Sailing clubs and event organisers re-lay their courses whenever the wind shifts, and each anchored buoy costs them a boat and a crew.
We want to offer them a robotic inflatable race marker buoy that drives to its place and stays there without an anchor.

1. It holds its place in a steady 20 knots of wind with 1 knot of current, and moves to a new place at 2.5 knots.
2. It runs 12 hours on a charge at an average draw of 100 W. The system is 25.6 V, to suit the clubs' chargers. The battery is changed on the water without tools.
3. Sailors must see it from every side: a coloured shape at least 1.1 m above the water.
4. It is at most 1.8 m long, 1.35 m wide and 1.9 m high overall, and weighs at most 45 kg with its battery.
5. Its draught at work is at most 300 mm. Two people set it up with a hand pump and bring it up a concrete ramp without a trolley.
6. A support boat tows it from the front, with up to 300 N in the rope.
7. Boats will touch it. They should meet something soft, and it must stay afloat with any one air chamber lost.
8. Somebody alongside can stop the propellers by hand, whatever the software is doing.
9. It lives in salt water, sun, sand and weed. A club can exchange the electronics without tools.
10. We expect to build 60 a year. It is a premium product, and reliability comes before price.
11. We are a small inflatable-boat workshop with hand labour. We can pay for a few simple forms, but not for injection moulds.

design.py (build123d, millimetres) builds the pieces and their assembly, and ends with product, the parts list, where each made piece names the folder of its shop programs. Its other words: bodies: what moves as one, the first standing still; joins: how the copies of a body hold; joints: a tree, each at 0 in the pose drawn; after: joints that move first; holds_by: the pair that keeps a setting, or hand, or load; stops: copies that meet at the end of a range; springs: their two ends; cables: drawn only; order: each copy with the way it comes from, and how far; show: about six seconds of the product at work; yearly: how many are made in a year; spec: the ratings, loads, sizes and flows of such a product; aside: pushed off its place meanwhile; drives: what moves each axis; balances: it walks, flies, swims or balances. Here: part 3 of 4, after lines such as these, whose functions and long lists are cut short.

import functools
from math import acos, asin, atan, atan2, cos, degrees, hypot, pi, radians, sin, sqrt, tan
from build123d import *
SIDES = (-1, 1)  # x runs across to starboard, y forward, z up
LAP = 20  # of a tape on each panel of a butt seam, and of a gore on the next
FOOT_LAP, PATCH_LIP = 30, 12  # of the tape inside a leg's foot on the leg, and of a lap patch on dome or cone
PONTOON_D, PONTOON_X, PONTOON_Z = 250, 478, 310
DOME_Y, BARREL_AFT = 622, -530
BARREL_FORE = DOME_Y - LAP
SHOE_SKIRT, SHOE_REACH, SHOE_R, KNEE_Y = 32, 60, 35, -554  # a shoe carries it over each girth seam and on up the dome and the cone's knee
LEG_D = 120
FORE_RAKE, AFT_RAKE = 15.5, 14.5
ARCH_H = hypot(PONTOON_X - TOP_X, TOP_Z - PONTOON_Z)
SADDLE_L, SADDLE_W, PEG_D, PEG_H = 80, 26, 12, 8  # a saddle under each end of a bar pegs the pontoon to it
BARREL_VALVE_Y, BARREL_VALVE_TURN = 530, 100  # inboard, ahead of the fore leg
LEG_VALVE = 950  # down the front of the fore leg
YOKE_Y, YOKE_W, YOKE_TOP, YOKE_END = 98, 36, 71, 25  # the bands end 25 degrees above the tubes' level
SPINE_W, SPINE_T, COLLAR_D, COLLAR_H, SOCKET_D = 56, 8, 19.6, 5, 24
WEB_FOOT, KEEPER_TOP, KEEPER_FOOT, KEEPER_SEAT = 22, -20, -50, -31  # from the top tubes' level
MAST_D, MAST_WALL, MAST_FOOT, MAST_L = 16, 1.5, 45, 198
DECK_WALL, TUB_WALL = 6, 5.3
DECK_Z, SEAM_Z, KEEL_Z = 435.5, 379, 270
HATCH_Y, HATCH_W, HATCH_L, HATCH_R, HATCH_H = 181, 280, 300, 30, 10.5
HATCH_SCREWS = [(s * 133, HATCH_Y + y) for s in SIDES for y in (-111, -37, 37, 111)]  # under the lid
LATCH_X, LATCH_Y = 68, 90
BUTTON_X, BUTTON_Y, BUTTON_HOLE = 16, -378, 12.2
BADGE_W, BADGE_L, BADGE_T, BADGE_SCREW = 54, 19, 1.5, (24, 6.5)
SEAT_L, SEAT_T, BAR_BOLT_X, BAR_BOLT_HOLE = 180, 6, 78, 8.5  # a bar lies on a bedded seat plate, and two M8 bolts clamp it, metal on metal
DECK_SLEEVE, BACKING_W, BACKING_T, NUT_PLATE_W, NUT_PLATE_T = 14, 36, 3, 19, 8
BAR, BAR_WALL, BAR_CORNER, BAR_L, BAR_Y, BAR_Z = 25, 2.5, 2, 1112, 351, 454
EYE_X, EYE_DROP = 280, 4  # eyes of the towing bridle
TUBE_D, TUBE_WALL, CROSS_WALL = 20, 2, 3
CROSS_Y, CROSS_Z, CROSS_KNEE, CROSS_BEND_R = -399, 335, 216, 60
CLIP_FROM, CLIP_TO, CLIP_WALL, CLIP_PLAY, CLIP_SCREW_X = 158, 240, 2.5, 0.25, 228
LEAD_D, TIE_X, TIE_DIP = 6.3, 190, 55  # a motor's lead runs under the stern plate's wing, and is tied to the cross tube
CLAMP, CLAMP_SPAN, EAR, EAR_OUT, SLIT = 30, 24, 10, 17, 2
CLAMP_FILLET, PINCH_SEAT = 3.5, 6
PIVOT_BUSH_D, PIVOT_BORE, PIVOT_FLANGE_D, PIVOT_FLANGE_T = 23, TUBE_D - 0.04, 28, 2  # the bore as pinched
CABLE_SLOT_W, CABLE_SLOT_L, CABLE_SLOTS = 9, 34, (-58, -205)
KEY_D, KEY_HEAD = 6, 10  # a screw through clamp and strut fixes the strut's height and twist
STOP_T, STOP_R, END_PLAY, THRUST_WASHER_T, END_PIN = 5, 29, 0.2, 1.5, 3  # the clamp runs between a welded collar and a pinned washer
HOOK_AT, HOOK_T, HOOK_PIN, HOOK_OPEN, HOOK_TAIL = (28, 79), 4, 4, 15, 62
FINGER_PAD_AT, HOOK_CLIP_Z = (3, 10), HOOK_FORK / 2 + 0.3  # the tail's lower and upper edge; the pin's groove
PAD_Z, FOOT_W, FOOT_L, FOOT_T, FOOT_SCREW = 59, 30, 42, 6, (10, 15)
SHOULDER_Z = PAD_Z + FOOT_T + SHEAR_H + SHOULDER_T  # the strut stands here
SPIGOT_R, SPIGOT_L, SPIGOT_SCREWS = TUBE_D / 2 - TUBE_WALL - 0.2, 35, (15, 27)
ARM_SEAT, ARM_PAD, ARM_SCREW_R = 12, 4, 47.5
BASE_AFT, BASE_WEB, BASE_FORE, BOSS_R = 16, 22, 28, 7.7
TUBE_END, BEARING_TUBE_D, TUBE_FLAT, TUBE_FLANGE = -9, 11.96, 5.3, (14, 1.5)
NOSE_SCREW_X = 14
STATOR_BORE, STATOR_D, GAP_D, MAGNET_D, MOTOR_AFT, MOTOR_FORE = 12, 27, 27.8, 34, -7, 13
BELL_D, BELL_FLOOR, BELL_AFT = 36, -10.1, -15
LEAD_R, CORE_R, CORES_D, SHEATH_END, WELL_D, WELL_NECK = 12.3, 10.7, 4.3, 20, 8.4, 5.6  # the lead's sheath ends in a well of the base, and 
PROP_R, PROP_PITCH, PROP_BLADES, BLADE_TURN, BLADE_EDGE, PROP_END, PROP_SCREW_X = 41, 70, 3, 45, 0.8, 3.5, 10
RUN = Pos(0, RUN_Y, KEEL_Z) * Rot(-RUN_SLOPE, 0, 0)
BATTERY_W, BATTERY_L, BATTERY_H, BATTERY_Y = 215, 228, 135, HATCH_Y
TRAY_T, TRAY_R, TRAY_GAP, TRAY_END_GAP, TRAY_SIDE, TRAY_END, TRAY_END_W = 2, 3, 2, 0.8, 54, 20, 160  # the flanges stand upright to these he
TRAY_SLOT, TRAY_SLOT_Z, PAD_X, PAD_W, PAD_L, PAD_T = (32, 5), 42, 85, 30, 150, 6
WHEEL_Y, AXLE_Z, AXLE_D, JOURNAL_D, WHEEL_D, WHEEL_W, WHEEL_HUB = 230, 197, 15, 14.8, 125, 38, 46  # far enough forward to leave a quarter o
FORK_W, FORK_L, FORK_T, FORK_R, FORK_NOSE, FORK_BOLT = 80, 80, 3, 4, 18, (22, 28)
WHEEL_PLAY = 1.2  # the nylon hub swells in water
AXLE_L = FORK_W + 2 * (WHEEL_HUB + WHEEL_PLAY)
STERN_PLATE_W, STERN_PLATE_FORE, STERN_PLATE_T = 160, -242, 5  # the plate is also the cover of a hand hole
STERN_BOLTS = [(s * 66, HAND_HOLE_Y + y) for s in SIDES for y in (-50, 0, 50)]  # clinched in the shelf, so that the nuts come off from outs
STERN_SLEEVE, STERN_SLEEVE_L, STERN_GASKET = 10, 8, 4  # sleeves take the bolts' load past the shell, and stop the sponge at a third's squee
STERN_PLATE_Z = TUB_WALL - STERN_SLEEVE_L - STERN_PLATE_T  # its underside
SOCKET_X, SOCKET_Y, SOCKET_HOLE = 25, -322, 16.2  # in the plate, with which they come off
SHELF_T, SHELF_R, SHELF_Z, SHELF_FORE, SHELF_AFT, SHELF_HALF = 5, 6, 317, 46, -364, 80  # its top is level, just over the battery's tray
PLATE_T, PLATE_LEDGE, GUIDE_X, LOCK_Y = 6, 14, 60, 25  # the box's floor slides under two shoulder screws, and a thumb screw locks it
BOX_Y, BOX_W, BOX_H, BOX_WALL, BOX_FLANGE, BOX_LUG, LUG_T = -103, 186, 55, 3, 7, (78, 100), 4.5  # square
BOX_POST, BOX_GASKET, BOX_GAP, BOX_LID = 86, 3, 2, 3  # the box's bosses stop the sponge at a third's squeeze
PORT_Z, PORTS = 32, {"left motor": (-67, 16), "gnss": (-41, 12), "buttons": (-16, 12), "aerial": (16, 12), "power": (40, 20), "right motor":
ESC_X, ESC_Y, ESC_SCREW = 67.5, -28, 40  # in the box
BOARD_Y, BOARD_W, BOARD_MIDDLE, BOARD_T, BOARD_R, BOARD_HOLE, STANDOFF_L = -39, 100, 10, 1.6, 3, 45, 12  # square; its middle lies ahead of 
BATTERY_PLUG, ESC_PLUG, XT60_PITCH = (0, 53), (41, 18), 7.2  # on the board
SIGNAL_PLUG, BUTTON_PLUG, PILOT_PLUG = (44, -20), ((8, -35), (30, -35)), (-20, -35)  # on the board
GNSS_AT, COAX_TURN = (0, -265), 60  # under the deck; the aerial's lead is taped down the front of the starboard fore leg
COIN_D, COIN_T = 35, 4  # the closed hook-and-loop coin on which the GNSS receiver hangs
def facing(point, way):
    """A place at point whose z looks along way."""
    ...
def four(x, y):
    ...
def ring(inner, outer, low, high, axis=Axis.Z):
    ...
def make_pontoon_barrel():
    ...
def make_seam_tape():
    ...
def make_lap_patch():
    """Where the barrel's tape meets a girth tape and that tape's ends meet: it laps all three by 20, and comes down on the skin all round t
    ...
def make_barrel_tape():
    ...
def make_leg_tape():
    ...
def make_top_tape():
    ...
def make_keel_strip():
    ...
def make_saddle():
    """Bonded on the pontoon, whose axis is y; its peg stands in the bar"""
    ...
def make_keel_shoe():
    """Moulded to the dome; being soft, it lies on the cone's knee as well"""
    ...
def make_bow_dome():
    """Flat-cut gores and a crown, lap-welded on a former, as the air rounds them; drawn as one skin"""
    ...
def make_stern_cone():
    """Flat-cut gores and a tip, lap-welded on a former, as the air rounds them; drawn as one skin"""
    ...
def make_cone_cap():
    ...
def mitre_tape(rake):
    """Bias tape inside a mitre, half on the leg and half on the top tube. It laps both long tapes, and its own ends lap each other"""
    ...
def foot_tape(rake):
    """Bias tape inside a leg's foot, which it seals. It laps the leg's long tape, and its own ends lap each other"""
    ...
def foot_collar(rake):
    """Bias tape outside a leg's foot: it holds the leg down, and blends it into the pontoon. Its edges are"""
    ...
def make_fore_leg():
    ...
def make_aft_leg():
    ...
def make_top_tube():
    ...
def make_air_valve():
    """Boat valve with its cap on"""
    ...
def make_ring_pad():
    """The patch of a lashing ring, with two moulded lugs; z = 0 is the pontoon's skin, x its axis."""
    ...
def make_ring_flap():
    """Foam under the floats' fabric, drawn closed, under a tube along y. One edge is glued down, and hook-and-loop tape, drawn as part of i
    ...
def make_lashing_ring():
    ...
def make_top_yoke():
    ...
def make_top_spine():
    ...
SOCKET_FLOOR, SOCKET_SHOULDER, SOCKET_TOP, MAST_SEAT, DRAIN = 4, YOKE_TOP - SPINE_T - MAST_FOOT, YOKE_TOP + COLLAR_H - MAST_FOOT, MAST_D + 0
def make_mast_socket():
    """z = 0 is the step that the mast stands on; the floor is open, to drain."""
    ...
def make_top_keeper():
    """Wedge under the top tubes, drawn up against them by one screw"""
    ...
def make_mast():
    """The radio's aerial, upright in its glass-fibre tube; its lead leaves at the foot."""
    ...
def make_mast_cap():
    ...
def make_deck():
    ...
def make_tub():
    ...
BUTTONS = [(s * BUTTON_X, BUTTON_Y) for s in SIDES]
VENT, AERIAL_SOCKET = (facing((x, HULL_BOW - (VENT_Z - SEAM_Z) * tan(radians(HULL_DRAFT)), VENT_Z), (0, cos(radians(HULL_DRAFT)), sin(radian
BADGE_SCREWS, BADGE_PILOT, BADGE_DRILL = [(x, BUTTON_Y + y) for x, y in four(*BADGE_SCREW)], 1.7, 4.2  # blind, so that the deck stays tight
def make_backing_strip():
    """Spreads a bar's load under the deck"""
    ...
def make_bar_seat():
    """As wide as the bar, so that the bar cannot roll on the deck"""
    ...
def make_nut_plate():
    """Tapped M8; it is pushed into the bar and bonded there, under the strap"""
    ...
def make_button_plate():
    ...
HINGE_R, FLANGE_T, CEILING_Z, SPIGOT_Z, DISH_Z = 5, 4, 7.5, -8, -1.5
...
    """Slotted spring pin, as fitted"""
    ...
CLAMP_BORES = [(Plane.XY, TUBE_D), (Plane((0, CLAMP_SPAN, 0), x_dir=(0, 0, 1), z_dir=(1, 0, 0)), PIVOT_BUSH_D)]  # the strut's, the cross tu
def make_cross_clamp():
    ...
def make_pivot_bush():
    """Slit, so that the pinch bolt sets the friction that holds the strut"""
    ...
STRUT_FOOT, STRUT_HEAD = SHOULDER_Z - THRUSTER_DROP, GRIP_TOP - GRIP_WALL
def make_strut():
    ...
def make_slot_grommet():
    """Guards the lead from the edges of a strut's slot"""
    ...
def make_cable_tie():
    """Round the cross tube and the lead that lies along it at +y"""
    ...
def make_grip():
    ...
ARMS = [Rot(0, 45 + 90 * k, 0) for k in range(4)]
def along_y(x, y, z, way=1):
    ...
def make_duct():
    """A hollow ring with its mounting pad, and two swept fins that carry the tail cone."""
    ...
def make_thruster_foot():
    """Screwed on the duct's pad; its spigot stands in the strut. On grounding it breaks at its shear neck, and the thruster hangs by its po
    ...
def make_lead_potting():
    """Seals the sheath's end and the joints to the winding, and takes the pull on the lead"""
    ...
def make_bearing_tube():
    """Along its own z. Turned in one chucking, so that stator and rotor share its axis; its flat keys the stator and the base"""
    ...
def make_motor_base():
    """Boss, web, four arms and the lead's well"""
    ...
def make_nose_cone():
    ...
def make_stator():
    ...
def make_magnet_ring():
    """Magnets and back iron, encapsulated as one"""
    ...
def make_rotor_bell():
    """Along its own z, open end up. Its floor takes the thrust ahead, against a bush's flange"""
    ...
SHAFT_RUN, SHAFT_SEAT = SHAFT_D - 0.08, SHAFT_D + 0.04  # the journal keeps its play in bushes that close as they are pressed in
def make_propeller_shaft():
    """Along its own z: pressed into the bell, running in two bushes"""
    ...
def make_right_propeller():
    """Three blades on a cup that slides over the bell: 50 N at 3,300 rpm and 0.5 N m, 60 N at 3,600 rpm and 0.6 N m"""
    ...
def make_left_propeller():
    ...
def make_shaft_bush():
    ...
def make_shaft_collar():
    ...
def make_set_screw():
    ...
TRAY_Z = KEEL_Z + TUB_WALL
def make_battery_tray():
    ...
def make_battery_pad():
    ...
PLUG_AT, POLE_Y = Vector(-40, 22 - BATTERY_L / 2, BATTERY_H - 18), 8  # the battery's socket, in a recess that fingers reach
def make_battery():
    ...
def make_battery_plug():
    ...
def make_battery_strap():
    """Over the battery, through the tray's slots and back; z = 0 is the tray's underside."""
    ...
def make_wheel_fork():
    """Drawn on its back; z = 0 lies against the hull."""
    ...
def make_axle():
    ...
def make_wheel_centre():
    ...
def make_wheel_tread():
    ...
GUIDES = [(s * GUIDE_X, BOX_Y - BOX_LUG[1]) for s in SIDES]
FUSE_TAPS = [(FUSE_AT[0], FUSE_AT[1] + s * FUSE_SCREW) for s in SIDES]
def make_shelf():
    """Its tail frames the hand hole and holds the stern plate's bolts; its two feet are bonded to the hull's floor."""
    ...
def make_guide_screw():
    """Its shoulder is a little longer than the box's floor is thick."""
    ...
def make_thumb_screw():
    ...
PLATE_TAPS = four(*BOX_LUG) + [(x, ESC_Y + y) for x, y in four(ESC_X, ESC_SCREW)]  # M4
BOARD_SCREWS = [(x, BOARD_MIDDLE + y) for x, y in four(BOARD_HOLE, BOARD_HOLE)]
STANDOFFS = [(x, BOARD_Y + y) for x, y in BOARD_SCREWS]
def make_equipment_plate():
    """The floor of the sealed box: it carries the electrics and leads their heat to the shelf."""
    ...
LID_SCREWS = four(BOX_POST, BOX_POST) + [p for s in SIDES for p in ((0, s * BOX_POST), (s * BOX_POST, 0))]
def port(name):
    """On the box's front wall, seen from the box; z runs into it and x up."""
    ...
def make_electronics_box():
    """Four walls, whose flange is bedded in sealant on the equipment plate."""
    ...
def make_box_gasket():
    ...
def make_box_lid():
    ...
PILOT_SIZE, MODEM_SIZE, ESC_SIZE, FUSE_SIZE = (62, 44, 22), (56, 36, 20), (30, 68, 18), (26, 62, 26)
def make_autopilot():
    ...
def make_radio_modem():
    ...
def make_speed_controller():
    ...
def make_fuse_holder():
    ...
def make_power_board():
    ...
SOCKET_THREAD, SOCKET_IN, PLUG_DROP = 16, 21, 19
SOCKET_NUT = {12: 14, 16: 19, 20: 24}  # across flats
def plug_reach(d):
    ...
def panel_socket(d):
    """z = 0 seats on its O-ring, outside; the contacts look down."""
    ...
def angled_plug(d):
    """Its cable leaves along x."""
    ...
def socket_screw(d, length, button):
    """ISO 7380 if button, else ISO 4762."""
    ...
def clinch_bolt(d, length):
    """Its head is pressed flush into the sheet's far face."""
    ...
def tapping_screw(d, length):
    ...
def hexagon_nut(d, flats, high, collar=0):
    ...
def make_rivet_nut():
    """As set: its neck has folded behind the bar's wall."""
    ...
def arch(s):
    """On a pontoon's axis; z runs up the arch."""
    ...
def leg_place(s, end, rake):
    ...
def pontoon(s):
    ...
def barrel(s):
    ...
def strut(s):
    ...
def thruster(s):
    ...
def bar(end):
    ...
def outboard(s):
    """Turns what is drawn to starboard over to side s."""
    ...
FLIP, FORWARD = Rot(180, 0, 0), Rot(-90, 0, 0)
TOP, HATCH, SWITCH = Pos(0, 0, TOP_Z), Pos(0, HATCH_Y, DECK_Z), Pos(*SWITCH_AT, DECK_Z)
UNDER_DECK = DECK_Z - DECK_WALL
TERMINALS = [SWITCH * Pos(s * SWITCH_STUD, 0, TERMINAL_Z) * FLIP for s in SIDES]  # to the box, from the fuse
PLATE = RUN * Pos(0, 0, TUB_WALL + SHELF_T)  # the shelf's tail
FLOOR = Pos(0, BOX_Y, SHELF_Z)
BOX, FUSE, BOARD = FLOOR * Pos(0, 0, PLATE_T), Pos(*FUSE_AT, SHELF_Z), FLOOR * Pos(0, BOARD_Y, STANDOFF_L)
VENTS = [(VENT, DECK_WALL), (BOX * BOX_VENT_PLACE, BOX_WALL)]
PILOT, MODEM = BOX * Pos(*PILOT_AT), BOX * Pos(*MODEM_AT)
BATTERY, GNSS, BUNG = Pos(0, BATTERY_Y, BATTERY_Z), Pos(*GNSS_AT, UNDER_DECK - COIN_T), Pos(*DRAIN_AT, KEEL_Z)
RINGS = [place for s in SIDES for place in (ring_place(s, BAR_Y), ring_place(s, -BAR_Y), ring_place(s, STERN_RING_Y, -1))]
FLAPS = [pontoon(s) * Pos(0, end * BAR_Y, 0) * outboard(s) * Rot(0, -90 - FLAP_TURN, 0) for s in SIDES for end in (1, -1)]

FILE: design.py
RIVET_NUTS = [bar(1) * facing(point, way) for point, way, _ in EYE_HOLES]
HULL_NUTS = [Pos(x, WHEEL_Y + y, KEEL_Z - FORK_T) * FLIP for x, y in four(*FORK_BOLT)] + [RUN * Pos(*p, STERN_PLATE_Z) * FLIP for p in STERN_BOLTS]
FOOT_INSERTS = [Pos(x, y, PAD_Z) for x, y in four(*FOOT_SCREW)]
ARM_INSERTS = [arm * along_y(ARM_SCREW_R, ARM_SEAT, 0) for arm in ARMS]
NOSE_INSERTS = [along_y(s * NOSE_SCREW_X, BASE_FORE, 0) for s in SIDES]
LID_INSERTS = [BOX * Pos(x, y, BOX_H) for x, y in LID_SCREWS]
SPIGOT_HOLES = [along_y(0, 0, SHOULDER_Z + z) for z in SPIGOT_SCREWS]
COLLAR_Y = BASE_FORE + 1.2 + 4


def esc(s):
    return BOX * Pos(s * ESC_X, ESC_Y, 0)


def socket(s):
    return RUN * Pos(s * SOCKET_X, SOCKET_Y, STERN_PLATE_Z) * outboard(s)


def box_port(name):
    return BOX * port(name)


# Each keyed socket with its plug, by thread: its place, and the wall that its nut draws it to
AERIAL_PORT = Plane(AERIAL_SOCKET.position, x_dir=(1, 0, 0), z_dir=-Plane(AERIAL_SOCKET).z_dir).location

CONNECTORS = {16: [(socket(s), STERN_PLATE_T) for s in SIDES] + [(box_port(name), BOX_WALL) for name in ("left motor", "right motor")], 20: [(box_port("power"), BOX_WALL)],
              12: [(box_port(name), BOX_WALL) for name in ("gnss", "buttons", "aerial")] + [(AERIAL_PORT, DECK_WALL)]}


def tie(s):
    return Pos(s * TIE_X, CROSS_Y, CROSS_Z) * Rot(-TIE_DIP, 0, 0)


def lock_pin(s):
    """Its head is inboard."""
    return strut(s) * HOOK * Rot(90 - 90 * s, 0, 0)


def stop_collar(s):
    inner = -s * (CLAMP / 2 + PIVOT_FLANGE_T + END_PLAY + STOP_T / 2)
    return pivot(s) * Pos(inner - STOP_T / 2, 0, 0) * Plane.YZ.location


def wheel(s):
    return facing((s * (FORK_W + WHEEL_PLAY) / 2, WHEEL_Y, AXLE_Z), (s, 0, 0))


def axle_end(s):
    return facing((s * AXLE_L / 2, WHEEL_Y, AXLE_Z), (s, 0, 0))


def point(place, at=(0, 0, 0)):
    return [round(v, 3) for v in (place * Pos(at)).position]


def way(place, direction):
    return [round(v, 5) for v in (place * Pos(direction)).position - place.position]


def via(place, at, direction, body="hull"):
    return [body, point(place, at), way(place, direction)]


def cable(d, colour, *through):
    return {"d": d, "finish": f"{colour} rubber", "through": list(through)}


HERE, RISE, FALL, AHEAD, ASTERN = Pos(), (0, 0, 1), (0, 0, -1), (0, 1, 0), (0, -1, 0)
NAME = {-1: "left", 1: "right"}


def tail(name, aside=0):
    """Leaves a socket's terminals inside the box."""
    return via(box_port(name), (0, aside, SOCKET_IN), RISE)


def plug_end(name, aside=0):
    """Leaves a plug on the box, upward."""
    return via(box_port(name), (plug_reach(PORTS[name][1]), aside, -PLUG_DROP), (1, 0, 0))


def battery_wires():
    """The link from fuse to switch is a loop 340 long: both its ends are nutted before the deck comes down, and the switch comes out through the hatch on it."""
    plug, x = BATTERY * Pos(PLUG_AT + Vector(28, 0, 0)), PORTS["power"][0]
    to_box, from_fuse = (via(place, (0, -LUG_REACH, LUG_BARREL / 2), AHEAD) for place in TERMINALS)
    inlet = [(BATTERY_PLUG[0] + s * XT60_PITCH / 2, BATTERY_PLUG[1], BOARD_T) for s in SIDES]
    return [cable(5, "red", via(plug, (-48, POLE_Y, 0), (1, 0, 0)), via(plug, (2, POLE_Y, 0), (1, 0, 0)), via(HERE, (95, 66, 392), (0.5, -1, -0.5)), via(FUSE, (0, 22, FUSE_SIZE[2]), FALL)),
            cable(5, "red", via(FUSE, (0, -22, FUSE_SIZE[2]), RISE), via(HERE, (109, -54, 363), ASTERN), via(HERE, (108, -108, 363), ASTERN), via(HERE, (115, -129, 384), (0.3, 0, 1)), via(HERE, (127, -108, 405), (0.35, 1, 0)),
                  via(HERE, (141, -55, 405), (0.15, 1, 0)), via(HERE, (147, 2, 405), AHEAD), via(HERE, (130, 19, 405), (-1, 0, 0)), via(HERE, (113, 2, 405), ASTERN), from_fuse),
            cable(5, "red", plug_end("power", -2.6), via(HERE, (x + 14, 24, 413), (1, 0.8, 0.1)), via(HERE, (69, 29, 411), (1, 0, -0.2)), via(HERE, (85, 11, 406), ASTERN), to_box),
            cable(5, "black", plug_end("power", 2.6), via(HERE, (x - 3, 28, 412), AHEAD), via(plug, (40, -32, 0), (-0.3, 1, 0)), via(plug, (2, -POLE_Y, 0), (-1, 0, 0)), via(plug, (-48, -POLE_Y, 0), (-1, 0, 0))),
            *[cable(5, colour, tail("power", -s * 2.6), via(BOARD, (14 + s * 4, BATTERY_PLUG[1] + 20, 36), (-0.8, -1, 0.1)), via(BOARD, inlet[s > 0], FALL)) for s, colour in zip(SIDES, ("black", "red"))]]


def drive_wires(s):
    top, moving, motor = ESC_SIZE[2], f"{NAME[s]} strut", f"{NAME[s]} motor"
    slot = [Pos(0, TUBE_D / 2 - 1, z) for z in CABLE_SLOTS]
    feeds = [cable(3.2, colour, via(BOARD, (s * ESC_PLUG[0], ESC_PLUG[1] + y, BOARD_T), RISE), via(BOARD, (s * (ESC_PLUG[0] + ESC_X + 4) / 2, ESC_PLUG[1] + y, 34), (s, 0, 0)),
                   via(esc(s), (s * 4, BOARD_Y - ESC_Y + ESC_PLUG[1] + y, top), FALL)) for colour, y in (("red", -XT60_PITCH / 2), ("black", XT60_PITCH / 2))]
    throttle = cable(2.5, "white", via(BOARD, (s * SIGNAL_PLUG[0], SIGNAL_PLUG[1], BOARD_T), RISE), via(BOARD, (s * 56, -18, 28), (s, 0.2, 0)), via(esc(s), (0, -27, top), FALL))
    inner = cable(4.5, "black", tail(motor), via(esc(s), (0, 52, 37), ASTERN), via(esc(s), (0, 28, top), FALL))
    phases = cable(LEAD_D, "black", plug_end(motor), via(HERE, (s * 64, -14, 408), ASTERN), via(HERE, (s * 58, -215, 400), (-s * 0.2, -1, 0)), via(RUN, (s * 34, -292, 56), (-s * 0.3, -1, -0.4)), via(socket(s), (0, 0, SOCKET_IN), FALL))
    lead = cable(LEAD_D, "black", via(socket(s), (plug_reach(16), 0, -PLUG_DROP), (1, 0, 0)), via(HERE, (s * 140, CROSS_Y + 11, CROSS_Z - 15), (s, -0.15, 0.1)),
                 via(tie(s), (0, (TUBE_D + LEAD_D) / 2, 0), (s, 0, 0)), via(strut(s), (-s * 15, 14, -33), (s * 1.1, 0.35, -1), moving), via(strut(s) * slot[0], (0, 0, 0), (0, -0.6, -1), moving),
                 via(strut(s), (0, 1, sum(CABLE_SLOTS) / 2), FALL, moving), via(strut(s) * slot[1], (0, 0, 0), (0, 0.6, -1), moving),
                 via(thruster(s), (0, 36, 80), (0, 0.4, -1), moving), via(thruster(s), (0, 47, 32), FALL, moving), via(thruster(s), (0, BASE_FORE, LEAD_R), ASTERN, moving), via(thruster(s), (0, SHEATH_END, LEAD_R), ASTERN, moving))
    cores = cable(CORES_D, "black", *[via(thruster(s), (0, y, CORE_R), ASTERN, moving) for y in (SHEATH_END, MOTOR_FORE)])
    x = PORTS["buttons"][0] + s * 1.4
    button = [cable(2.5, "white", plug_end("buttons", -s * 1.4), via(HERE, (x, -14, 398), ASTERN), via(HERE, (s * 8, -325, 394), ASTERN), via(Pos(s * BUTTON_X, BUTTON_Y, DECK_Z + BADGE_T), (0, 0, -23), RISE)),
              cable(2.5, "white", tail("buttons", -s * 1.4), via(BOARD, (s * 5 + 6, 20, 43), ASTERN), via(BOARD, (BUTTON_PLUG[s > 0][0], -18, 32), (0, -1, -0.6)), via(BOARD, (*BUTTON_PLUG[s > 0], BOARD_T), FALL))]
    return [*feeds, throttle, inner, phases, lead, cores, *button]


def box_wires():
    fore, r = leg_place(1, 1, FORE_RAKE), LEG_D / 2 + 2.5
    down_leg = [via(fore, (-r * cos(radians(a)), -y, r * sin(radians(a))), ASTERN) for y, a in ((60, 100), (220, 75), (400, COAX_TURN), (980, COAX_TURN), (1090, 75))]
    return [cable(5, "grey", via(BOARD, (*PILOT_PLUG, BOARD_T), RISE), via(BOARD, (-24, -12, 34), AHEAD), via(PILOT, (12, -28, 40), AHEAD), via(PILOT, (12, -10, PILOT_SIZE[2]), FALL)),
            cable(2, "grey", via(PILOT, (PILOT_SIZE[0] / 2, 0, 12), (1, 0, 0)), via(MODEM, (-MODEM_SIZE[0] / 2, 0, 12), (1, 0, 0))),
            cable(3, "black", tail("gnss"), via(PILOT, (0, 8, PILOT_SIZE[2]), FALL)),
            cable(2.8, "black", tail("aerial"), via(MODEM, (-16, 4, MODEM_SIZE[2]), FALL)),
            cable(4, "black", plug_end("gnss"), via(HERE, (PORTS["gnss"][0], -14, 400), ASTERN), via(GNSS, (-22, 90, COIN_T - 20), (0.3, -1, 0.15)), via(GNSS, (0, 25, -9), ASTERN)),
            cable(2.8, "black", plug_end("aerial"), via(HERE, (26, 36, 394), (1, 0.5, 0.1)), via(HERE, (110, 46, 404), (1, 0.2, 0)), via(HERE, (146, 100, 406), AHEAD), via(HERE, (146, 300, 406), AHEAD), via(AERIAL_PORT, (0, 0, SOCKET_IN), FALL)),
            cable(2.8, "red", via(TOP, (0, 0, MAST_FOOT), FALL), via(TOP, (0, 0, MAST_FOOT - SOCKET_FLOOR), FALL), via(TOP, (2, 24, 22), AHEAD), via(TOP, (3.7, 70, 19.5), AHEAD), via(TOP, (3.7, 150, 19.5), AHEAD),
                  via(TOP, (28, 214, 14), (1, 0.8, -0.5)), *down_leg, via(bar(1), (425, 190, -20), (-1, 0, -0.6)), via(bar(1), (350, 130, -62), (-1, -0.8, 0)), via(AERIAL_PORT, (plug_reach(12), 0, -PLUG_DROP), (-1, 0, 0)))]


def bridle():
    """The towing rope: its elastic core draws it back along the front of the fore bar"""
    return cable(5, "orange", *[via(bar(1), (s * (EYE_X + 3), BAR / 2 + 9, -EYE_DROP - 1), (1, 0, 0)) for s in SIDES])


if __name__ == "__main__":
    insert_m3, insert_m4 = ring(3, 4, -4, 0), ring(4, 5, -6, 0)
    assembly = Compound(children=[
        make_tub(),  # Tub-1
        make_deck(),  # Deck-1
        *[barrel(s) * make_pontoon_barrel() for s in SIDES],  # Pontoon barrel
        *[pontoon(s) * Pos(0, DOME_Y, 0) * make_bow_dome() for s in SIDES],  # Bow dome
        *[pontoon(s) * make_stern_cone() for s in SIDES],  # Stern cone
        *[barrel(s) * make_barrel_tape() for s in SIDES],  # Barrel tape
        *[leg_place(s, end, rake) * make_leg_tape() for s in SIDES for end, rake in ((1, FORE_RAKE), (-1, AFT_RAKE))],  # Leg tape
        *[arch(s) * Pos(0, 0, ARCH_H) * make_top_tape() for s in SIDES],  # Top tape
        *[leg_place(s, 1, FORE_RAKE) * mitre_tape(FORE_RAKE) for s in SIDES],  # Fore mitre tape
        *[leg_place(s, -1, AFT_RAKE) * mitre_tape(AFT_RAKE) for s in SIDES],  # Aft mitre tape
        *[leg_place(s, 1, FORE_RAKE) * foot_tape(FORE_RAKE) for s in SIDES],  # Fore foot tape
        *[leg_place(s, -1, AFT_RAKE) * foot_tape(AFT_RAKE) for s in SIDES],  # Aft foot tape
        *[leg_place(s, 1, FORE_RAKE) * foot_collar(FORE_RAKE) for s in SIDES],  # Fore foot collar
        *[leg_place(s, -1, AFT_RAKE) * foot_collar(AFT_RAKE) for s in SIDES],  # Aft foot collar
        *[barrel(s) * Pos(0, y, 0) * make_seam_tape() for s in SIDES for y in (BARREL_FORE, BARREL_AFT)],  # Seam tape
        *[barrel(s) * Pos(0, y, 0) * outboard(end) * make_lap_patch() for s in SIDES for y, end in ((BARREL_FORE, 1), (BARREL_AFT, -1))],  # Lap patch
        *[pontoon(s) * make_keel_strip() for s in SIDES],  # Keel strip
        *[pontoon(s) * Pos(0, y, 0) * outboard(end) * make_keel_shoe() for s in SIDES for y, end in ((DOME_Y, 1), (KNEE_Y, -1))],  # Keel shoe
        *[pontoon(s) * Pos(0, end * BAR_Y, 0) * make_saddle() for s in SIDES for end in (1, -1)],  # Saddle
        *[pontoon(s) * make_cone_cap() for s in SIDES],  # Cone cap
        *[leg_place(s, 1, FORE_RAKE) * make_fore_leg() for s in SIDES],  # Fore leg
        *[leg_place(s, -1, AFT_RAKE) * make_aft_leg() for s in SIDES],  # Aft leg
        *[arch(s) * Pos(0, 0, ARCH_H) * make_top_tube() for s in SIDES],  # Top tube
        *[barrel(s) * Pos(0, BARREL_VALVE_Y, PONTOON_D / 2) * make_air_valve() for s in SIDES],  # Air valve
        *[leg_place(s, 1, FORE_RAKE) * Pos(0, -LEG_VALVE, LEG_D / 2) * make_air_valve() for s in SIDES],  # Air valve
        *[place * make_ring_pad() for place in RINGS],  # Ring patch
        *[place * make_lashing_ring() for place in RINGS],  # Lashing ring
        *[TOP * Pos(0, s * YOKE_Y, 0) * Rot(90, 0, 0) * make_top_yoke() for s in SIDES],  # Top yoke
        TOP * Pos(0, 0, YOKE_TOP - SPINE_T) * make_top_spine(),  # Top spine-1
        TOP * Pos(0, 0, MAST_FOOT) * make_mast_socket(),  # Mast socket-1
        *[TOP * Pos(0, s * YOKE_Y, 0) * make_top_keeper() for s in SIDES],  # Top keeper
        *[TOP * Pos(0, s * YOKE_Y, KEEPER_SEAT) * FLIP * socket_screw(4, 60, False) for s in SIDES],  # Keeper screw, thread lock
        TOP * Pos(0, 0, MAST_FOOT) * make_mast(),  # Mast-1
        TOP * Pos(0, 0, MAST_FOOT + MAST_L) * make_mast_cap(),  # Mast cap-1
        bar(1) * make_fore_bar(),  # Fore bar-1
        bar(-1) * make_aft_bar(),  # Aft bar-1
        *[place * make_rivet_nut() for place in RIVET_NUTS],  # Rivet nut
        *[bar(1) * Plane((s * EYE_X, BAR / 2 + 1, -EYE_DROP), x_dir=RISE, z_dir=AHEAD).location * make_bridle_eye() for s in SIDES],  # Bridle eye, thread lock
        *[bar(end) * outboard(s) * make_bar_sleeve() for end in (1, -1) for s in SIDES],  # Bar sleeve
        *[bar(end) * outboard(s) * Pos(BAR_L / 2, 0, 0) * make_bar_plug() for end in (1, -1) for s in SIDES],  # Bar plug
        *[Pos(0, end * BAR_Y, 0) * make_strap() for end in (1, -1)],  # Strap
        *[buckle_place(end) * make_strap_buckle() for end in (1, -1)],  # Strap buckle
        *[place * make_ring_flap() for place in FLAPS],  # Ring flap
        strut(-1) * make_left_clip(),  # Left clip-1
        strut(1) * make_right_clip(),  # Right clip-1
        *[bar(-1) * Pos(s * CLIP_SCREW_X, 0, CLIP_HALF) * tapping_screw(2.9, 9.5) for s in SIDES],  # Clip screw
        *[strut(s) * HOOK * Pos(0, 0, -HOOK_T / 2) * make_lock_hook() for s in SIDES],  # Lock hook
        *[lock_pin(s) * make_lock_pin() for s in SIDES],  # Lock pin
        *[lock_pin(s) * Pos(0, 0, HOOK_CLIP_Z) * make_lock_clip() for s in SIDES],  # Lock pin clip
        *[strut(s) * HOOK * make_finger_pad() for s in SIDES],  # Finger pad
        *[strut(s) * SPRING_FOOT * make_lock_spring() for s in SIDES],  # Lock spring
        *[Pos(0, end * BAR_Y, UNDER_DECK - BACKING_T) * make_backing_strip() for end in (1, -1)],  # Backing strip
        *[Pos(x, y, UNDER_DECK - BACKING_T) * FLIP * socket_screw(8, 25, True) for x, y in four(BAR_BOLT_X, BAR_Y)],  # Bar bolt, thread lock
        *[Pos(x, y, UNDER_DECK) * ring(8.4, DECK_SLEEVE, 0, DECK_WALL) for x, y in four(BAR_BOLT_X, BAR_Y)],  # Deck sleeve
        *[Pos(0, end * BAR_Y, DECK_Z) * make_bar_seat() for end in (1, -1)],  # Bar seat
        *[bar(end) * Pos(0, 0, BAR_WALL - BAR / 2) * make_nut_plate() for end in (1, -1)],  # Nut plate
        HATCH * make_hatch_frame(),  # Hatch frame-1
        HATCH * make_hatch_gasket(),  # Hatch gasket-1
        HATCH * make_hatch_lid(),  # Hatch lid-1
        *[HATCH * Pos(s * LATCH_X, LATCH_Y, 0) * make_hatch_latch() for s in SIDES],  # Hatch latch
        *[Pos(x, y, DECK_Z + FLANGE_T) * socket_screw(4, 16, True) for x, y in HATCH_SCREWS],  # Hatch screw
        *[Pos(x, y, UNDER_DECK) * FLIP * ring(4.3, 9, 0, 0.8) for x, y in HATCH_SCREWS],  # Hatch washer
        *[Pos(x, y, UNDER_DECK - 0.8) * FLIP * hexagon_nut(4, 7, 3.2, 5) for x, y in HATCH_SCREWS],  # Hatch nut
        SWITCH * make_switch_body(),  # Master switch-1
        SWITCH * make_switch_knob(),  # Master switch knob-1
        SWITCH * make_switch_bezel(),  # Switch bezel-1
        *[place * make_cable_lug() for place in TERMINALS],  # Cable lug
        *[place * Pos(0, 0, LUG_RING_T) * hexagon_nut(8, 13, 6.8, 9.2) for place in TERMINALS],  # Terminal nut
        SWITCH * make_switch_cover(),  # Terminal cover-1
        Pos(0, BUTTON_Y, DECK_Z) * make_button_plate(),  # Button plate-1
        *[Pos(x, y, DECK_Z + BADGE_T) * tapping_screw(2.2, 4.5) for x, y in BADGE_SCREWS],  # Button plate screw
        Pos(*BUTTONS[0], DECK_Z + BADGE_T) * make_push_button(),  # Hold button-1
        Pos(*BUTTONS[1], DECK_Z + BADGE_T) * make_push_button(),  # Stop button-1
        *[Pos(x, y, UNDER_DECK) * FLIP * hexagon_nut(12, 14, 3) for x, y in BUTTONS],  # Panel nut
        *[place * make_vent() for place, _ in VENTS],  # Pressure vent
        GNSS * make_gnss_receiver(),  # GNSS receiver-1
        GNSS * ring(0, COIN_D, 0, COIN_T),  # Receiver coin-1
        BUNG * make_drain_socket(),  # Drain socket-1
        BUNG * make_drain_plug(),  # Drain plug-1
        Pos(0, BATTERY_Y, TRAY_Z) * make_battery_tray(),  # Battery tray-1
        *[Pos(s * PAD_X, BATTERY_Y, TRAY_Z + TRAY_T) * make_battery_pad() for s in SIDES],  # Battery pad
        BATTERY * make_battery(),  # Battery-1
        BATTERY * Pos(PLUG_AT) * make_battery_plug(),  # Battery plug-1
        Pos(0, BATTERY_Y, TRAY_Z) * make_battery_strap(),  # Battery strap-1
        Pos(0, WHEEL_Y, KEEL_Z) * FLIP * make_wheel_fork(),  # Wheel fork-1
        facing((0, WHEEL_Y, AXLE_Z), (1, 0, 0)) * make_axle(),  # Axle-1
        *[wheel(s) * make_wheel_centre() for s in SIDES],  # Wheel centre
        *[wheel(s) * make_wheel_tread() for s in SIDES],  # Wheel tread
        *[axle_end(s) * ring(6.4, 25, 0, 1.5) for s in SIDES],  # Axle washer
        *[axle_end(s) * Pos(0, 0, 1.5) * socket_screw(6, 12, True) for s in SIDES],  # Axle screw, thread lock
        *[Pos(x, WHEEL_Y + y, TRAY_Z + TRAY_T) * socket_screw(6, 20, True) for x, y in four(*FORK_BOLT)],  # Fork bolt
        *[PLATE * Pos(p) * FLIP * clinch_bolt(6, 30) for p in STERN_BOLTS],  # Stern bolt
        *[RUN * Pos(*p, TUB_WALL) * ring(6.4, STERN_SLEEVE, -STERN_SLEEVE_L, 0) for p in STERN_BOLTS],  # Stern sleeve
        *[place * hexagon_nut(6, 10, 5.2, 7) for place in HULL_NUTS],  # Hull nut
        CROSS * make_cross_tube(),  # Cross tube-1
        *[stop_collar(s) * make_stop_collar() for s in SIDES],  # Stop collar
        *[pivot(s) * facing((s * (CLAMP / 2 + END_PLAY), 0, 0), (s, 0, 0)) * ring(20.2, PIVOT_FLANGE_D, 0, THRUST_WASHER_T) for s in SIDES],  # Thrust washer
        *[CROSS * end_pin(s) * make_end_pin() for s in SIDES],  # End pin
        *[tie(s) * make_cable_tie() for s in SIDES],  # Cable tie
        RUN * Pos(0, 0, STERN_PLATE_Z) * make_stern_plate(),  # Stern plate-1
        RUN * Pos(0, 0, -STERN_GASKET) * make_stern_gasket(),  # Stern gasket-1
        make_shelf(),  # Shelf-1
        *[Pos(*p, SHELF_Z) * make_guide_screw() for p in GUIDES],  # Guide screw, thread lock
        Pos(0, LOCK_Y, SHELF_Z + PLATE_T) * make_thumb_screw(),  # Thumb screw-1
        FLOOR * make_equipment_plate(),  # Equipment plate-1
        *[place * panel_socket(16) for place, _ in CONNECTORS[16]],  # Motor socket
        *[place * Pos(0, 0, wall) * hexagon_nut(16, SOCKET_NUT[16], 3.5) for place, wall in CONNECTORS[16]],  # Motor socket nut
        *[place * angled_plug(16) for place, _ in CONNECTORS[16]],  # Motor plug
        box_port("power") * panel_socket(20),  # Power socket-1
        box_port("power") * Pos(0, 0, BOX_WALL) * hexagon_nut(20, SOCKET_NUT[20], 3.5),  # Power socket nut-1
        box_port("power") * angled_plug(20),  # Power plug-1
        *[place * panel_socket(12) for place, _ in CONNECTORS[12][:2]],  # Signal socket
        *[place * angled_plug(12) for place, _ in CONNECTORS[12][:2]],  # Signal plug
        *[place * panel_socket(12) for place, _ in CONNECTORS[12][2:]],  # Aerial socket
        *[place * angled_plug(12) for place, _ in CONNECTORS[12][2:]],  # Aerial plug
        *[place * Pos(0, 0, wall) * hexagon_nut(12, SOCKET_NUT[12], 3) for place, wall in CONNECTORS[12]],  # Panel nut
        *[FLOOR * Pos(p) * ring(3, 4.2, 0, STANDOFF_L) for p in STANDOFFS],  # Standoff
        BOARD * make_power_board(),  # Power board-1
        *[BOARD * Pos(x, y, BOARD_T) * socket_screw(3, 8, True) for x, y in BOARD_SCREWS],  # Screw M3, thread lock
        *[esc(s) * make_speed_controller() for s in SIDES],  # Speed controller
        FUSE * make_fuse_holder(),  # Main fuse-1
        BOX * make_electronics_box(),  # Electronics box-1
        *[BOX * Pos(p) * ring(4.2, 6, 0, LUG_T) for p in four(*BOX_LUG)],  # Lug sleeve
        BOX * Pos(0, 0, BOX_H) * make_box_gasket(),  # Box gasket-1
        BOX * Pos(0, 0, BOX_H + BOX_GAP) * make_box_lid(),  # Box lid-1
        *[place * Pos(0, 0, -wall) * FLIP * hexagon_nut(12, 18, 5) for place, wall in VENTS],  # Vent nut
        PILOT * make_autopilot(),  # Autopilot-1
        MODEM * make_radio_modem(),  # Radio modem-1
        *[place * insert_m3 for place in LID_INSERTS],  # Insert M3
        *[place * Pos(0, 0, BOX_GAP + BOX_LID) * socket_screw(3, 10, True) for place in LID_INSERTS],  # Lid screw
        *[BOX * Pos(*p, LUG_T) * socket_screw(4, 10, True) for p in PLATE_TAPS],  # Plate screw, thread lock
        *[Pos(*p, SHELF_Z + LUG_T) * socket_screw(4, 10, True) for p in FUSE_TAPS],  # Plate screw, thread lock
        *[pivot(s) * make_cross_clamp() for s in SIDES],  # Cross clamp
        *[pivot(s) * Rot(0, -s * 90, 0) * Pos(0, 0, CLAMP / 2) * make_pivot_bush() for s in SIDES],  # Pivot bush
        *[pivot(s) * plane.location * Pos(0, -EAR_OUT, PINCH_SEAT) * socket_screw(5, 16, False) for s in SIDES for plane, _ in CLAMP_BORES],  # Pinch bolt, thread lock
        *[strut(s) * make_strut() for s in SIDES],  # Strut
        *[strut(s) * facing((-s * CLAMP / 2, 0, 0), (-s, 0, 0)) * socket_screw(KEY_D, 8, False) for s in SIDES],  # Key screw, thread lock
        *[strut(s) * Pos(0, 0, z) * make_slot_grommet() for s in SIDES for z in CABLE_SLOTS],  # Slot grommet
        *[strut(s) * Pos(0, 0, STRUT_HEAD) * make_grip() for s in SIDES],  # Grip

        *[thruster(s) * make_thruster_foot() for s in SIDES],  # Thruster foot
        *[thruster(s) * make_duct() for s in SIDES],  # Duct
        *[thruster(s) * make_motor_base() for s in SIDES],  # Motor base
        *[thruster(s) * FORWARD * make_bearing_tube() for s in SIDES],  # Bearing tube
        *[thruster(s) * make_nose_cone() for s in SIDES],  # Nose cone
        *[thruster(s) * make_stator() for s in SIDES],  # Stator
        *[thruster(s) * make_lead_potting() for s in SIDES],  # Lead potting
        *[thruster(s) * along_y(0, y, 0, end) * make_shaft_bush() for s in SIDES for y, end in ((TUBE_END, -1), (BASE_FORE, 1))],  # Shaft bush
        *[thruster(s) * make_magnet_ring() for s in SIDES],  # Magnet ring
        *[thruster(s) * FORWARD * make_rotor_bell() for s in SIDES],  # Rotor bell
        *[thruster(s) * FORWARD * make_propeller_shaft() for s in SIDES],  # Propeller shaft
        *[thruster(s) * Pos(0, COLLAR_Y, 0) * make_shaft_collar() for s in SIDES],  # Shaft collar
        *[thruster(s) * Pos(0, COLLAR_Y, SHAFT_RUN / 2 + 4) * make_set_screw() for s in SIDES],  # Set screw, thread lock
        thruster(-1) * make_left_propeller(),  # Left propeller-1
        thruster(1) * make_right_propeller(),  # Right propeller-1
        *[thruster(s) * place * insert_m3 for s in SIDES for place in FOOT_INSERTS + ARM_INSERTS + NOSE_INSERTS],  # Insert M3
        *[thruster(s) * place * Pos(0, 0, ARM_PAD) * socket_screw(3, 8, True) for s in SIDES for place in FOOT_INSERTS + ARM_INSERTS + NOSE_INSERTS],  # Screw M3, thread lock
        *[thruster(s) * along_y(x * PROP_SCREW_X, BELL_AFT - PROP_END, 0, -1) * socket_screw(3, 8, True) for s in SIDES for x in SIDES],  # Propeller screw, thread lock
        *[thruster(s) * place * Pos(0, 0, SPIGOT_R - 0.5) * insert_m4 for s in SIDES for place in SPIGOT_HOLES],  # Insert M4
        *[thruster(s) * place * Pos(0, 0, TUBE_D / 2) * socket_screw(4, 8, True) for s in SIDES for place in SPIGOT_HOLES],  # Foot screw, thread lock
    ])


# ================================================================ Product
RED, HULL_GREY, ALUMINIUM, STAINLESS = "#c0211d plastic", "#b9b7b6 plastic", "aluminium", "stainless steel"
HATCH_UNIT = "deck hatch 280 x 300, hinged, with gasket and two quarter-turn latches"
SWITCH_UNIT = "battery master switch 48 V 100 A, IP66, panel mount, with detents"
MOTOR_UNIT = "frameless sensorless brushless outer-rotor motor 2720, 240 KV, 0.52 ohm, 24 V 350 W, for sea water: potted stator, magnets and back iron encapsulated in epoxy"
RING_UNIT = "PVC ring patch 110 x 70 with stainless 316 ring 38 x 4"
WHEEL_UNIT = "solid wheel 125 x 38, bore 15, plain bearing, rubber, 100 kg"
BUTTON_UNIT = "panel push button 12 mm, momentary, flush, 2 A, IP67, with O-ring and potted leads"
POLES = {"Motor": "3 poles 20 A", "Power": "2 poles 40 A", "Signal": "8 poles 2 A", "Aerial": "coaxial 50 ohm"}


def made(folder, material, finish, **more):
    return {"folder": folder, "material": material, "finish": finish, **more}


def bought(name, material, finish, grams=None, **more):
    return {"bought": name, "material": material, "finish": finish, **({"grams": grams} if grams else {}), **more}


def a4(name, **more):
    return bought(name, "stainless steel 316", STAINLESS, **more)


def thread(male, d, pitch, start, end):
    return {"male": male, "d": d, "pitch": pitch, "from": list(start), "to": list(end)}


def upright_thread(male, d, pitch, start, end):
    return [thread(male, d, pitch, (0, 0, start), (0, 0, end))]


def connector(name, d, grams):
    """The entries of a keyed bulkhead socket and of its angled plug."""
    return {f"{name} socket": bought(f"bulkhead socket M{d} with O-ring, {POLES[name]}, keyed, IP68", "PA6-GF30", "black plastic", grams, threads=upright_thread(True, d, 1, 0, SOCKET_THREAD) + upright_thread(True, d - 2, 1, -3.5, -11)),
            f"{name} plug": bought(f"angled plug, {POLES[name]}, keyed, IP68", "PA6-GF30", "black plastic", 1.5 * grams, threads=upright_thread(False, d - 2, 1, -3.5, -11))}


def copies(name, first, count=1):
    return [f"{name}-{first + k}" for k in range(count)]


def put(names, source=None, travel=30, **more):
    return {"put": [names] if isinstance(names, str) else names, **({"from": list(source), "travel": travel} if source else {}), **more}


def group(name, steps, source, travel):
    return [{"group": name, "steps": steps}, put(f"@{name}", source, travel)]


def thruster_copies(name, s, first, count):
    """Of the ten M3 screws or inserts of a thruster: four in the pad, four in the arms, two in the nose."""
    return copies(name, {"Insert M3": 1 + len(LID_SCREWS), "Screw M3, thread lock": 5}[name] + 10 * (s > 0) + first, count)


def float_joins(s):
    """Every seam is butted on a tape inside it, and the tapes are lapped wherever they meet. What a roller can back is hot-air welded.
    The seams that shut a chamber, at the cone and inside the legs' feet, are bonded with polyurethane adhesive, and rolled down from outside through the slack cloth."""
    n, own = 1 + (s > 0), lambda name: f"{name}-{1 + (s > 0)}"
    barrel_skin, seams = own("Pontoon barrel"), [[own("Barrel tape"), own("Pontoon barrel"), "weld"], [own("Top tape"), own("Top tube"), "weld"]]
    for k, (end, tip, how) in enumerate((("Fore", own("Bow dome"), "weld"), ("Aft", own("Stern cone"), "glue")), 2 * n - 1):
        skin, along, girth, patch, inside = own(f"{end} leg"), f"Leg tape-{k}", f"Seam tape-{k}", f"Lap patch-{k}", own(f"{end} foot tape")
        welds = {girth: [barrel_skin], patch: [barrel_skin, own("Barrel tape"), girth], along: [skin],
                 own(f"{end} mitre tape"): [skin, along, own("Top tube"), own("Top tape")], inside: [skin, along], own(f"{end} foot collar"): [skin, barrel_skin]}
        seams += [[tape, other, "weld"] for tape, others in welds.items() for other in others]
        seams += [[girth, tip, how], [patch, tip, how], [inside, barrel_skin, "glue"], [f"Keel shoe-{k}", tip, "glue"], [f"Keel shoe-{k}", barrel_skin, "glue"]]
    return (seams
            + [[saddle, own("Pontoon barrel"), "glue"] for saddle in copies("Saddle", 2 * n - 1, 2)]
            + [[flap, own("Pontoon barrel"), "glue"] for flap in copies("Ring flap", 2 * n - 1, 2)]
            + [[own("Keel strip"), own("Pontoon barrel"), "glue"], [own("Cone cap"), own("Stern cone"), "glue"], [own("Air valve"), own("Pontoon barrel"), "weld"], [f"Air valve-{n + 2}", own("Fore leg"), "weld"]]
            + [[f"Ring patch-{3 * n - 2 + k}", own("Pontoon barrel"), "weld"] for k in range(3)]
            + [[f"Strap-{k + 1}", f"Lashing ring-{3 * n - 2 + k}", "tie"] for k in range(2)])


def float_steps(s):
    n, own = 1 + (s > 0), lambda name: f"{name}-{1 + (s > 0)}"
    steps = [put(own("Top tube")), put(own("Top tape"), AHEAD, 330), put(own("Fore mitre tape"), AHEAD, 110), put(own("Aft mitre tape"), ASTERN, 110)]
    for k, (end, place) in enumerate((("Fore", leg_place(s, 1, FORE_RAKE)), ("Aft", leg_place(s, -1, AFT_RAKE)))):
        down, valve = way(place, ASTERN), [put(f"Air valve-{n + 2}", way(place, RISE), 40)] if end == "Fore" else []
        steps += group(f"{NAME[s]} {end.lower()} leg", [put(own(f"{end} leg")), put(f"Leg tape-{2 * n - 1 + k}", down, 1150), put(own(f"{end} foot tape"), down, 80), put(own(f"{end} foot collar"), down, 80), *valve], down, 120)
    steps = [put(own("Pontoon barrel")), put(own("Barrel tape"), AHEAD, 1150), put(own("Air valve"), way(barrel(s), RISE), 40), put(f"Seam tape-{2 * n - 1}", AHEAD, 50), put(f"Seam tape-{2 * n}", ASTERN, 50),
             *[put(f"Lap patch-{k}", path=[[10 * v for v in way(barrel(s), RISE)], [0, end * 80, 0]]) for k, end in enumerate((1, -1), 2 * n - 1)],
             put(copies("Saddle", 2 * n - 1, 2), RISE, 20), *group(f"{NAME[s]} arch", steps, way(arch(s), RISE), 60),  # the barrel is still open: a post inside it backs the collars' welds
             put(own("Bow dome"), AHEAD, 40), put(own("Stern cone"), ASTERN, 40), put(own("Keel strip"), FALL, 30), put(copies("Keel shoe", 2 * n - 1, 2), FALL, 30), put(own("Cone cap"), (0, -1, 0.35), 60)]
    steps += [put([f"Ring patch-{k + 1}", f"Lashing ring-{k + 1}"], way(RINGS[k], RISE), 20) for k in range(3 * n - 3, 3 * n)]
    return [{"group": f"{NAME[s]} float", "steps": steps}, put(f"@{NAME[s]} float", path=[[0, 0, -PEG_H - 2], [s * 400, 0, 0]])]


def strut_joins(s):
    n, own = 1 + (s > 0), lambda name: f"{name}-{1 + (s > 0)}"
    return ([[own("Strut"), own("Cross clamp"), "clamp"], [own("Pivot bush"), own("Cross clamp"), "clamp"], [own("Grip"), own("Strut"), "press"], [own("Stator"), own("Bearing tube"), "glue"],
             [own("Bearing tube"), own("Motor base"), "glue"], [own("Stop collar"), "Cross tube-1", "weld"], [own("End pin"), "Cross tube-1", "press"], [own("Finger pad"), own("Lock hook"), "glue"],
             [own("Magnet ring"), own("Rotor bell"), "glue"], [own("Propeller shaft"), own("Rotor bell"), "press"], [own("Lock pin clip"), own("Lock pin"), "snap"], [own("Cable tie"), "Cross tube-1", "tie"]]
            + [[own("Lead potting"), own(name), "glue"] for name in ("Motor base", "Stator")]
            + [[grommet, own("Strut"), "snap"] for grommet in copies("Slot grommet", 2 * n - 1, 2)]
            + [[bush, own("Bearing tube"), "press"] for bush in copies("Shaft bush", 2 * n - 1, 2)]
            + [[insert, own("Duct"), "press"] for insert in thruster_copies("Insert M3", s, 0, 8)]
            + [[insert, own("Motor base"), "press"] for insert in thruster_copies("Insert M3", s, 8, 2)]
            + [[insert, own("Thruster foot"), "press"] for insert in copies("Insert M4", 2 * n - 1, 2)])


def strut_bodies(s):
    n, own = 1 + (s > 0), lambda *names: [f"{name}-{1 + (s > 0)}" for name in names]
    return {f"{NAME[s]} strut": own("Cross clamp", "Pivot bush", "Strut", "Grip", "Thruster foot", "Duct", "Motor base", "Bearing tube", "Nose cone", "Stator", "Lead potting", "Key screw, thread lock")
            + [c for name in ("Pinch bolt, thread lock", "Shaft bush", "Insert M4", "Slot grommet") for c in copies(name, 2 * n - 1, 2)] + copies("Foot screw, thread lock", 2 * n - 1, 2)
            + thruster_copies("Insert M3", s, 0, 10) + thruster_copies("Screw M3, thread lock", s, 0, 10),
            f"{NAME[s]} rotor": own("Magnet ring", "Rotor bell", "Propeller shaft", "Shaft collar", "Set screw, thread lock") + [f"{NAME[s].title()} propeller-1"] + copies("Propeller screw, thread lock", 2 * n - 1, 2),
            f"{NAME[s]} wheel": own("Wheel centre", "Wheel tread"), f"{NAME[s]} latch": own("Hatch latch"), f"{NAME[s]} lock": own("Lock hook", "Finger pad")}


def strut_steps(s):
    n, own, side = 1 + (s > 0), lambda name: f"{name}-{1 + (s > 0)}", NAME[s]
    up, down, ahead, astern, across, out, inboard = (way(strut(s), d) for d in (RISE, FALL, AHEAD, ASTERN, (1, 0, 0), (s, 0, 0), (-s, 0, 0)))
    rotor = [put(own("Rotor bell")), put(own("Propeller shaft"), astern, 60), put(own("Magnet ring"), ahead, 50), put(f"{side.title()} propeller-1", astern, 40), put(copies("Propeller screw, thread lock", 2 * n - 1, 2), astern, 12)]
    motor = [put(own("Motor base")), put(thruster_copies("Insert M3", s, 8, 2), ahead, 10), put(own("Bearing tube"), ahead, 45), put(own("Stator"), astern, 30), put(own("Lead potting"), in_place="poured"),
             put(f"Shaft bush-{2 * n - 1}", astern, 10), put(f"Shaft bush-{2 * n}", ahead, 10),
             *group(f"{side} rotor", rotor, astern, 60), put(own("Shaft collar"), ahead, 15), put(own("Set screw, thread lock"), up, 10), put(own("Nose cone"), ahead, 20), put(thruster_copies("Screw M3, thread lock", s, 8, 2), ahead, 50)]
    foot = [put(own("Thruster foot")), put(copies("Insert M4", 2 * n - 1, 2), ahead, 10)]
    unit = [put(own("Duct")), put(thruster_copies("Insert M3", s, 0, 4), up, 10), put(thruster_copies("Insert M3", s, 4, 4), ahead, 20), *group(f"{side} motor", motor, ahead, 60),
            put(thruster_copies("Screw M3, thread lock", s, 4, 4), ahead, 20), *group(f"{side} foot", foot, up, 10), put(thruster_copies("Screw M3, thread lock", s, 0, 4), up, 12)]
    clamp = [put(own("Cross clamp")), put(own("Pivot bush"), inboard, 40)]
    return [*group(f"{side} clamp", clamp, out, 50), put(own("Thrust washer"), out, 15), put(own("End pin"), way(CROSS * end_pin(s), RISE), 30), put(f"Pinch bolt, thread lock-{2 * n - 1}", up, 25),
            put(own("Strut"), down, 310), put(own("Key screw, thread lock"), inboard, 12), put(f"Pinch bolt, thread lock-{2 * n}", across, 25),
            put(own("Grip"), up, 100), *group(f"{side} thruster", unit, down, 45), put(copies("Foot screw, thread lock", 2 * n - 1, 2), ahead, 12), put(copies("Slot grommet", 2 * n - 1, 2), ahead, 10),
            put(own("Lock hook"), path=[way(strut(s), (0, 0, -5)), way(strut(s), (0, 55, 0))]), put(own("Lock pin"), inboard, 22), put(own("Lock pin clip"), astern, 8),
            put(own("Lock spring"), ahead, 15), put(own("Finger pad"), ahead, 20), put(own("Cable tie"), in_place="tied")]


def bar_steps(end):
    first = 1 + 2 * (end < 0)
    steps = [put("Fore bar-1"), put("Nut plate-1", (1, 0, 0), BAR_L), put(copies("Rivet nut", 1, 2), AHEAD, 20), put(copies("Bridle eye, thread lock", 1, 2), AHEAD, 20)] if end > 0 else [
        put("Aft bar-1"), put("Nut plate-2", (1, 0, 0), BAR_L), *[put(f"{NAME[s].title()} clip-1", (s, 0, 0), 420) for s in SIDES], put(copies("Clip screw", 1, 2), RISE, 12)]
    for k, s in enumerate(SIDES):
        steps += [put(f"Bar sleeve-{first + k}", (s, 0, 0), 270), put(f"Bar plug-{first + k}", (s, 0, 0), 25)]
    return group("fore bar" if end > 0 else "aft bar", steps, RISE, 30)


RUN_UP, RUN_DOWN = way(RUN, RISE), way(RUN, FALL)
HATCH_COPIES = ["Hatch frame-1", "Hatch gasket-1", "Hatch lid-1", *copies("Hatch latch", 1, 2)]
LID_OPEN = {name: [0, 0, 400] for name in HATCH_COPIES[2:]}  # the lid is swung open on its hinge


def socket_steps(place, socket, nut):
    return [put(socket, way(place, FALL), 25), put(nut, way(place, RISE), 20)]


BOX_SOCKETS = [("left motor", "Motor socket-3", "Motor socket nut-3"), ("right motor", "Motor socket-4", "Motor socket nut-4"), ("power", "Power socket-1", "Power socket nut-1"),
               ("gnss", "Signal socket-1", "Panel nut-3"), ("buttons", "Signal socket-2", "Panel nut-4"), ("aerial", "Aerial socket-1", "Panel nut-5")]
WALL_STEPS = [put("Electronics box-1"), put(copies("Insert M3", 1, len(LID_SCREWS)), RISE, 10), *[step for name, *pieces in BOX_SOCKETS for step in socket_steps(box_port(name), *pieces)],
              put("Pressure vent-2", ASTERN, 15), put("Vent nut-2", AHEAD, 15)]
BOX_STEPS = [put("Equipment plate-1"), put(copies("Standoff", 1, 4), FALL, 15), put("Power board-1", RISE, 20), put(copies("Screw M3, thread lock", 1, 4), RISE, 12),
             put([*copies("Speed controller", 1, 2), "Autopilot-1", "Radio modem-1"], RISE, 30), put(copies("Plate screw, thread lock", 5, 4), RISE, 15),
             *group("box walls", WALL_STEPS, RISE, 60), put(copies("Lug sleeve", 1, 4), RISE, 10), put(copies("Plate screw, thread lock", 1, 4), RISE, 15),
             put("Box gasket-1", RISE, 10), put("Box lid-1", RISE, 10), put(copies("Lid screw", 1, len(LID_SCREWS)), RISE, 15)]
BOX_PLUGS = ["Motor plug-3", "Motor plug-4", "Power plug-1", *copies("Signal plug", 1, 2), "Aerial plug-1"]
BOX_OUT = HATCH_Y - (BOX_Y - BOX_W / 2 - PLATE_LEDGE + LOCK_Y + 11) / 2  # forward, until it lies under the hatch
DECK_STEPS = [put("Deck-1"), put(HATCH_COPIES, RISE, 30), put(copies("Hatch screw", 1, len(HATCH_SCREWS)), RISE, 20, aside=LID_OPEN),
              *[put(copies(name, 1, len(HATCH_SCREWS)), FALL, 15) for name in ("Hatch washer", "Hatch nut")], put(["Master switch-1", "Master switch knob-1"], FALL, 90), put("Switch bezel-1", RISE, 30),
              put(copies("Cable lug", 1, 2), FALL, 20), put(copies("Terminal nut", 1, 2), FALL, 20), put("Terminal cover-1", FALL, 30),
              put("Button plate-1", RISE, 10), put(copies("Button plate screw", 1, 4), RISE, 10), put(["Hold button-1", "Stop button-1"], RISE, 30), put(copies("Panel nut", 1, 2), FALL, 25),
              put("Pressure vent-1", way(VENT, RISE), 15), put("Vent nut-1", way(VENT, FALL), 10), *socket_steps(AERIAL_PORT, "Aerial socket-2", "Panel nut-6"), put("Receiver coin-1", FALL, 70), put("GNSS receiver-1", FALL, 70),
              put(copies("Deck sleeve", 1, 4), RISE, 10), put(copies("Bar seat", 1, 2), RISE, 10), *bar_steps(1), *bar_steps(-1), put(copies("Backing strip", 1, 2), FALL, 70), put(copies("Bar bolt, thread lock", 1, 4), FALL, 70)]
SHELF_STEPS = [put("Shelf-1"), put(copies("Stern bolt", 1, len(STERN_BOLTS)), RUN_UP, 35), put(copies("Guide screw, thread lock", 1, 2), RISE, 12), put("Main fuse-1", RISE, 10), put(copies("Plate screw, thread lock", 9, 2), RISE, 15)]
STERN_STEPS = [put("Cross tube-1"), put("Stern plate-1", way(RUN, AHEAD), 20), *[put(f"Stop collar-{1 + (s > 0)}", way(pivot(s), (s, 0, 0)), 50) for s in SIDES],
               put(copies("Motor socket", 1, 2), RUN_DOWN, 35), put(copies("Motor socket nut", 1, 2), RUN_UP, 25)]
TOP_STEPS = [put("Top spine-1"), put("Top yoke-1", ASTERN, 10), put("Top yoke-2", AHEAD, 10), put("Mast socket-1", FALL, 20), put("Mast-1", RISE, 40), put("Mast cap-1", RISE, 15)]

product = {
    "name": "Robotic inflatable race marker buoy (catamaran boat)",
    "yearly": 60,
    "pieces": {
        "Tub": made("tub", "PVC", HULL_GREY),
        "Deck": made("deck", "PVC", HULL_GREY),
        "Pontoon barrel": made("pontoon_barrel", "fabric", RED),
        "Bow dome": made("bow_dome", "fabric", RED),
        "Stern cone": made("stern_cone", "fabric", RED),
        "Barrel tape": made("barrel_tape", "fabric", RED),
        "Leg tape": made("leg_tape", "fabric", RED),
        "Top tape": made("top_tape", "fabric", RED),
        **{f"{end} {seam}": bought(f"bias-cut seam tape {width} mm, PVC-coated polyester, off the roll: {end.lower()} {seam}", "fabric", RED, grams)
           for end in ("Fore", "Aft") for seam, width, grams in (("mitre tape", 2 * LAP, 16), ("foot tape", LAP + FOOT_LAP, 19), ("foot collar", 2 * LAP, 17))},
        "Seam tape": made("seam_tape", "fabric", RED),
        "Lap patch": bought("seam tape 80 mm, PVC-coated polyester, off the roll", "fabric", RED, 6),
        "Keel strip": made("keel_strip", "rubber CR", "#8e1512 rubber"),
        "Keel shoe": made("keel_shoe", "rubber CR", "#c0211d rubber"),
        "Saddle": made("saddle", "PA12", "#8e1512 plastic"),
        "Cone cap": made("cone_cap", "TPU", "black rubber"),  # sintered; soft, as boats touch it
        "Fore leg": made("fore_leg", "fabric", RED),
        "Aft leg": made("aft_leg", "fabric", RED),
        "Top tube": made("top_tube", "fabric", RED),
        "Air valve": bought("inflatable boat valve, weld-in, 26 mm hole, with cap", "PVC", "dark grey plastic", 28),
        "Ring patch": bought(RING_UNIT, "PVC", RED, 9),
        "Lashing ring": bought(RING_UNIT, "stainless steel 316", STAINLESS, 17),
        "Top yoke": made("top_yoke", "aluminium 6061-T6", ALUMINIUM),
        "Top spine": made("top_spine", "aluminium 5052-H32", ALUMINIUM),
        "Mast socket": made("mast_socket", "aluminium 6061-T6", ALUMINIUM),
        "Top keeper": made("top_keeper", "PA12", "#a9abab plastic"),
        "Keeper screw, thread lock": a4("ISO4762 M4x60"),
        "Mast": bought("omnidirectional radio aerial in a glass-fibre tube 16 x 198, with its lead", "PA6-GF30", "#5a5c5c plastic", 35),
        "Mast cap": bought("tube end cap over tube dia. 16", "rubber EPDM", "#505252 plastic", 1.5),
        "Fore bar": made("fore_bar", "aluminium 6063-T6", ALUMINIUM),
        "Aft bar": made("aft_bar", "aluminium 6063-T6", ALUMINIUM),
        "Rivet nut": a4("blind rivet nut M5, flat head, sheet 0.5-3, stainless A4", grams=2, set=True, threads=upright_thread(False, 5, 0.8, -4.5, -10)),
        "Bridle eye, thread lock": a4("eye bolt M5, stainless A4", grams=8, threads=upright_thread(True, 5, 0.8, 0, -11.5)),
        "Bar sleeve": bought("heat-shrink grip sleeve 40 mm, 250 long, textured", "rubber EPDM", "#c81414 rubber", 45),
        "Bar plug": made("bar_plug", "PA12", "black plastic"),
        "Strap": made("strap", "fabric", "#d4581c fabric"),
        "Strap buckle": a4("cam buckle for webbing 15 mm, stainless A4", grams=20),
        "Ring flap": made("ring_flap", "foam", RED),  # closed-cell foam, covered in the floats' fabric
        "Left clip": made("left_clip", "PA12", "#3c3c3c plastic"),
        "Right clip": made("right_clip", "PA12", "#3c3c3c plastic"),
        "Clip screw": a4("TAPPING 2.9x9.5"),
        "Lock hook": made("lock_hook", "stainless steel 316", STAINLESS),
        "Lock pin": a4("clevis pin 4 x 19 with a groove 3.2, stainless A4", grams=2.2),
        "Lock pin clip": bought("DIN6799 3.2", "stainless spring steel 301", STAINLESS),
        "Finger pad": made("finger_pad", "PA12", "#3c3c3c plastic"),
        "Lock spring": made("lock_spring", "stainless steel 304", STAINLESS),
        "Backing strip": made("backing_strip", "stainless steel 316", STAINLESS),
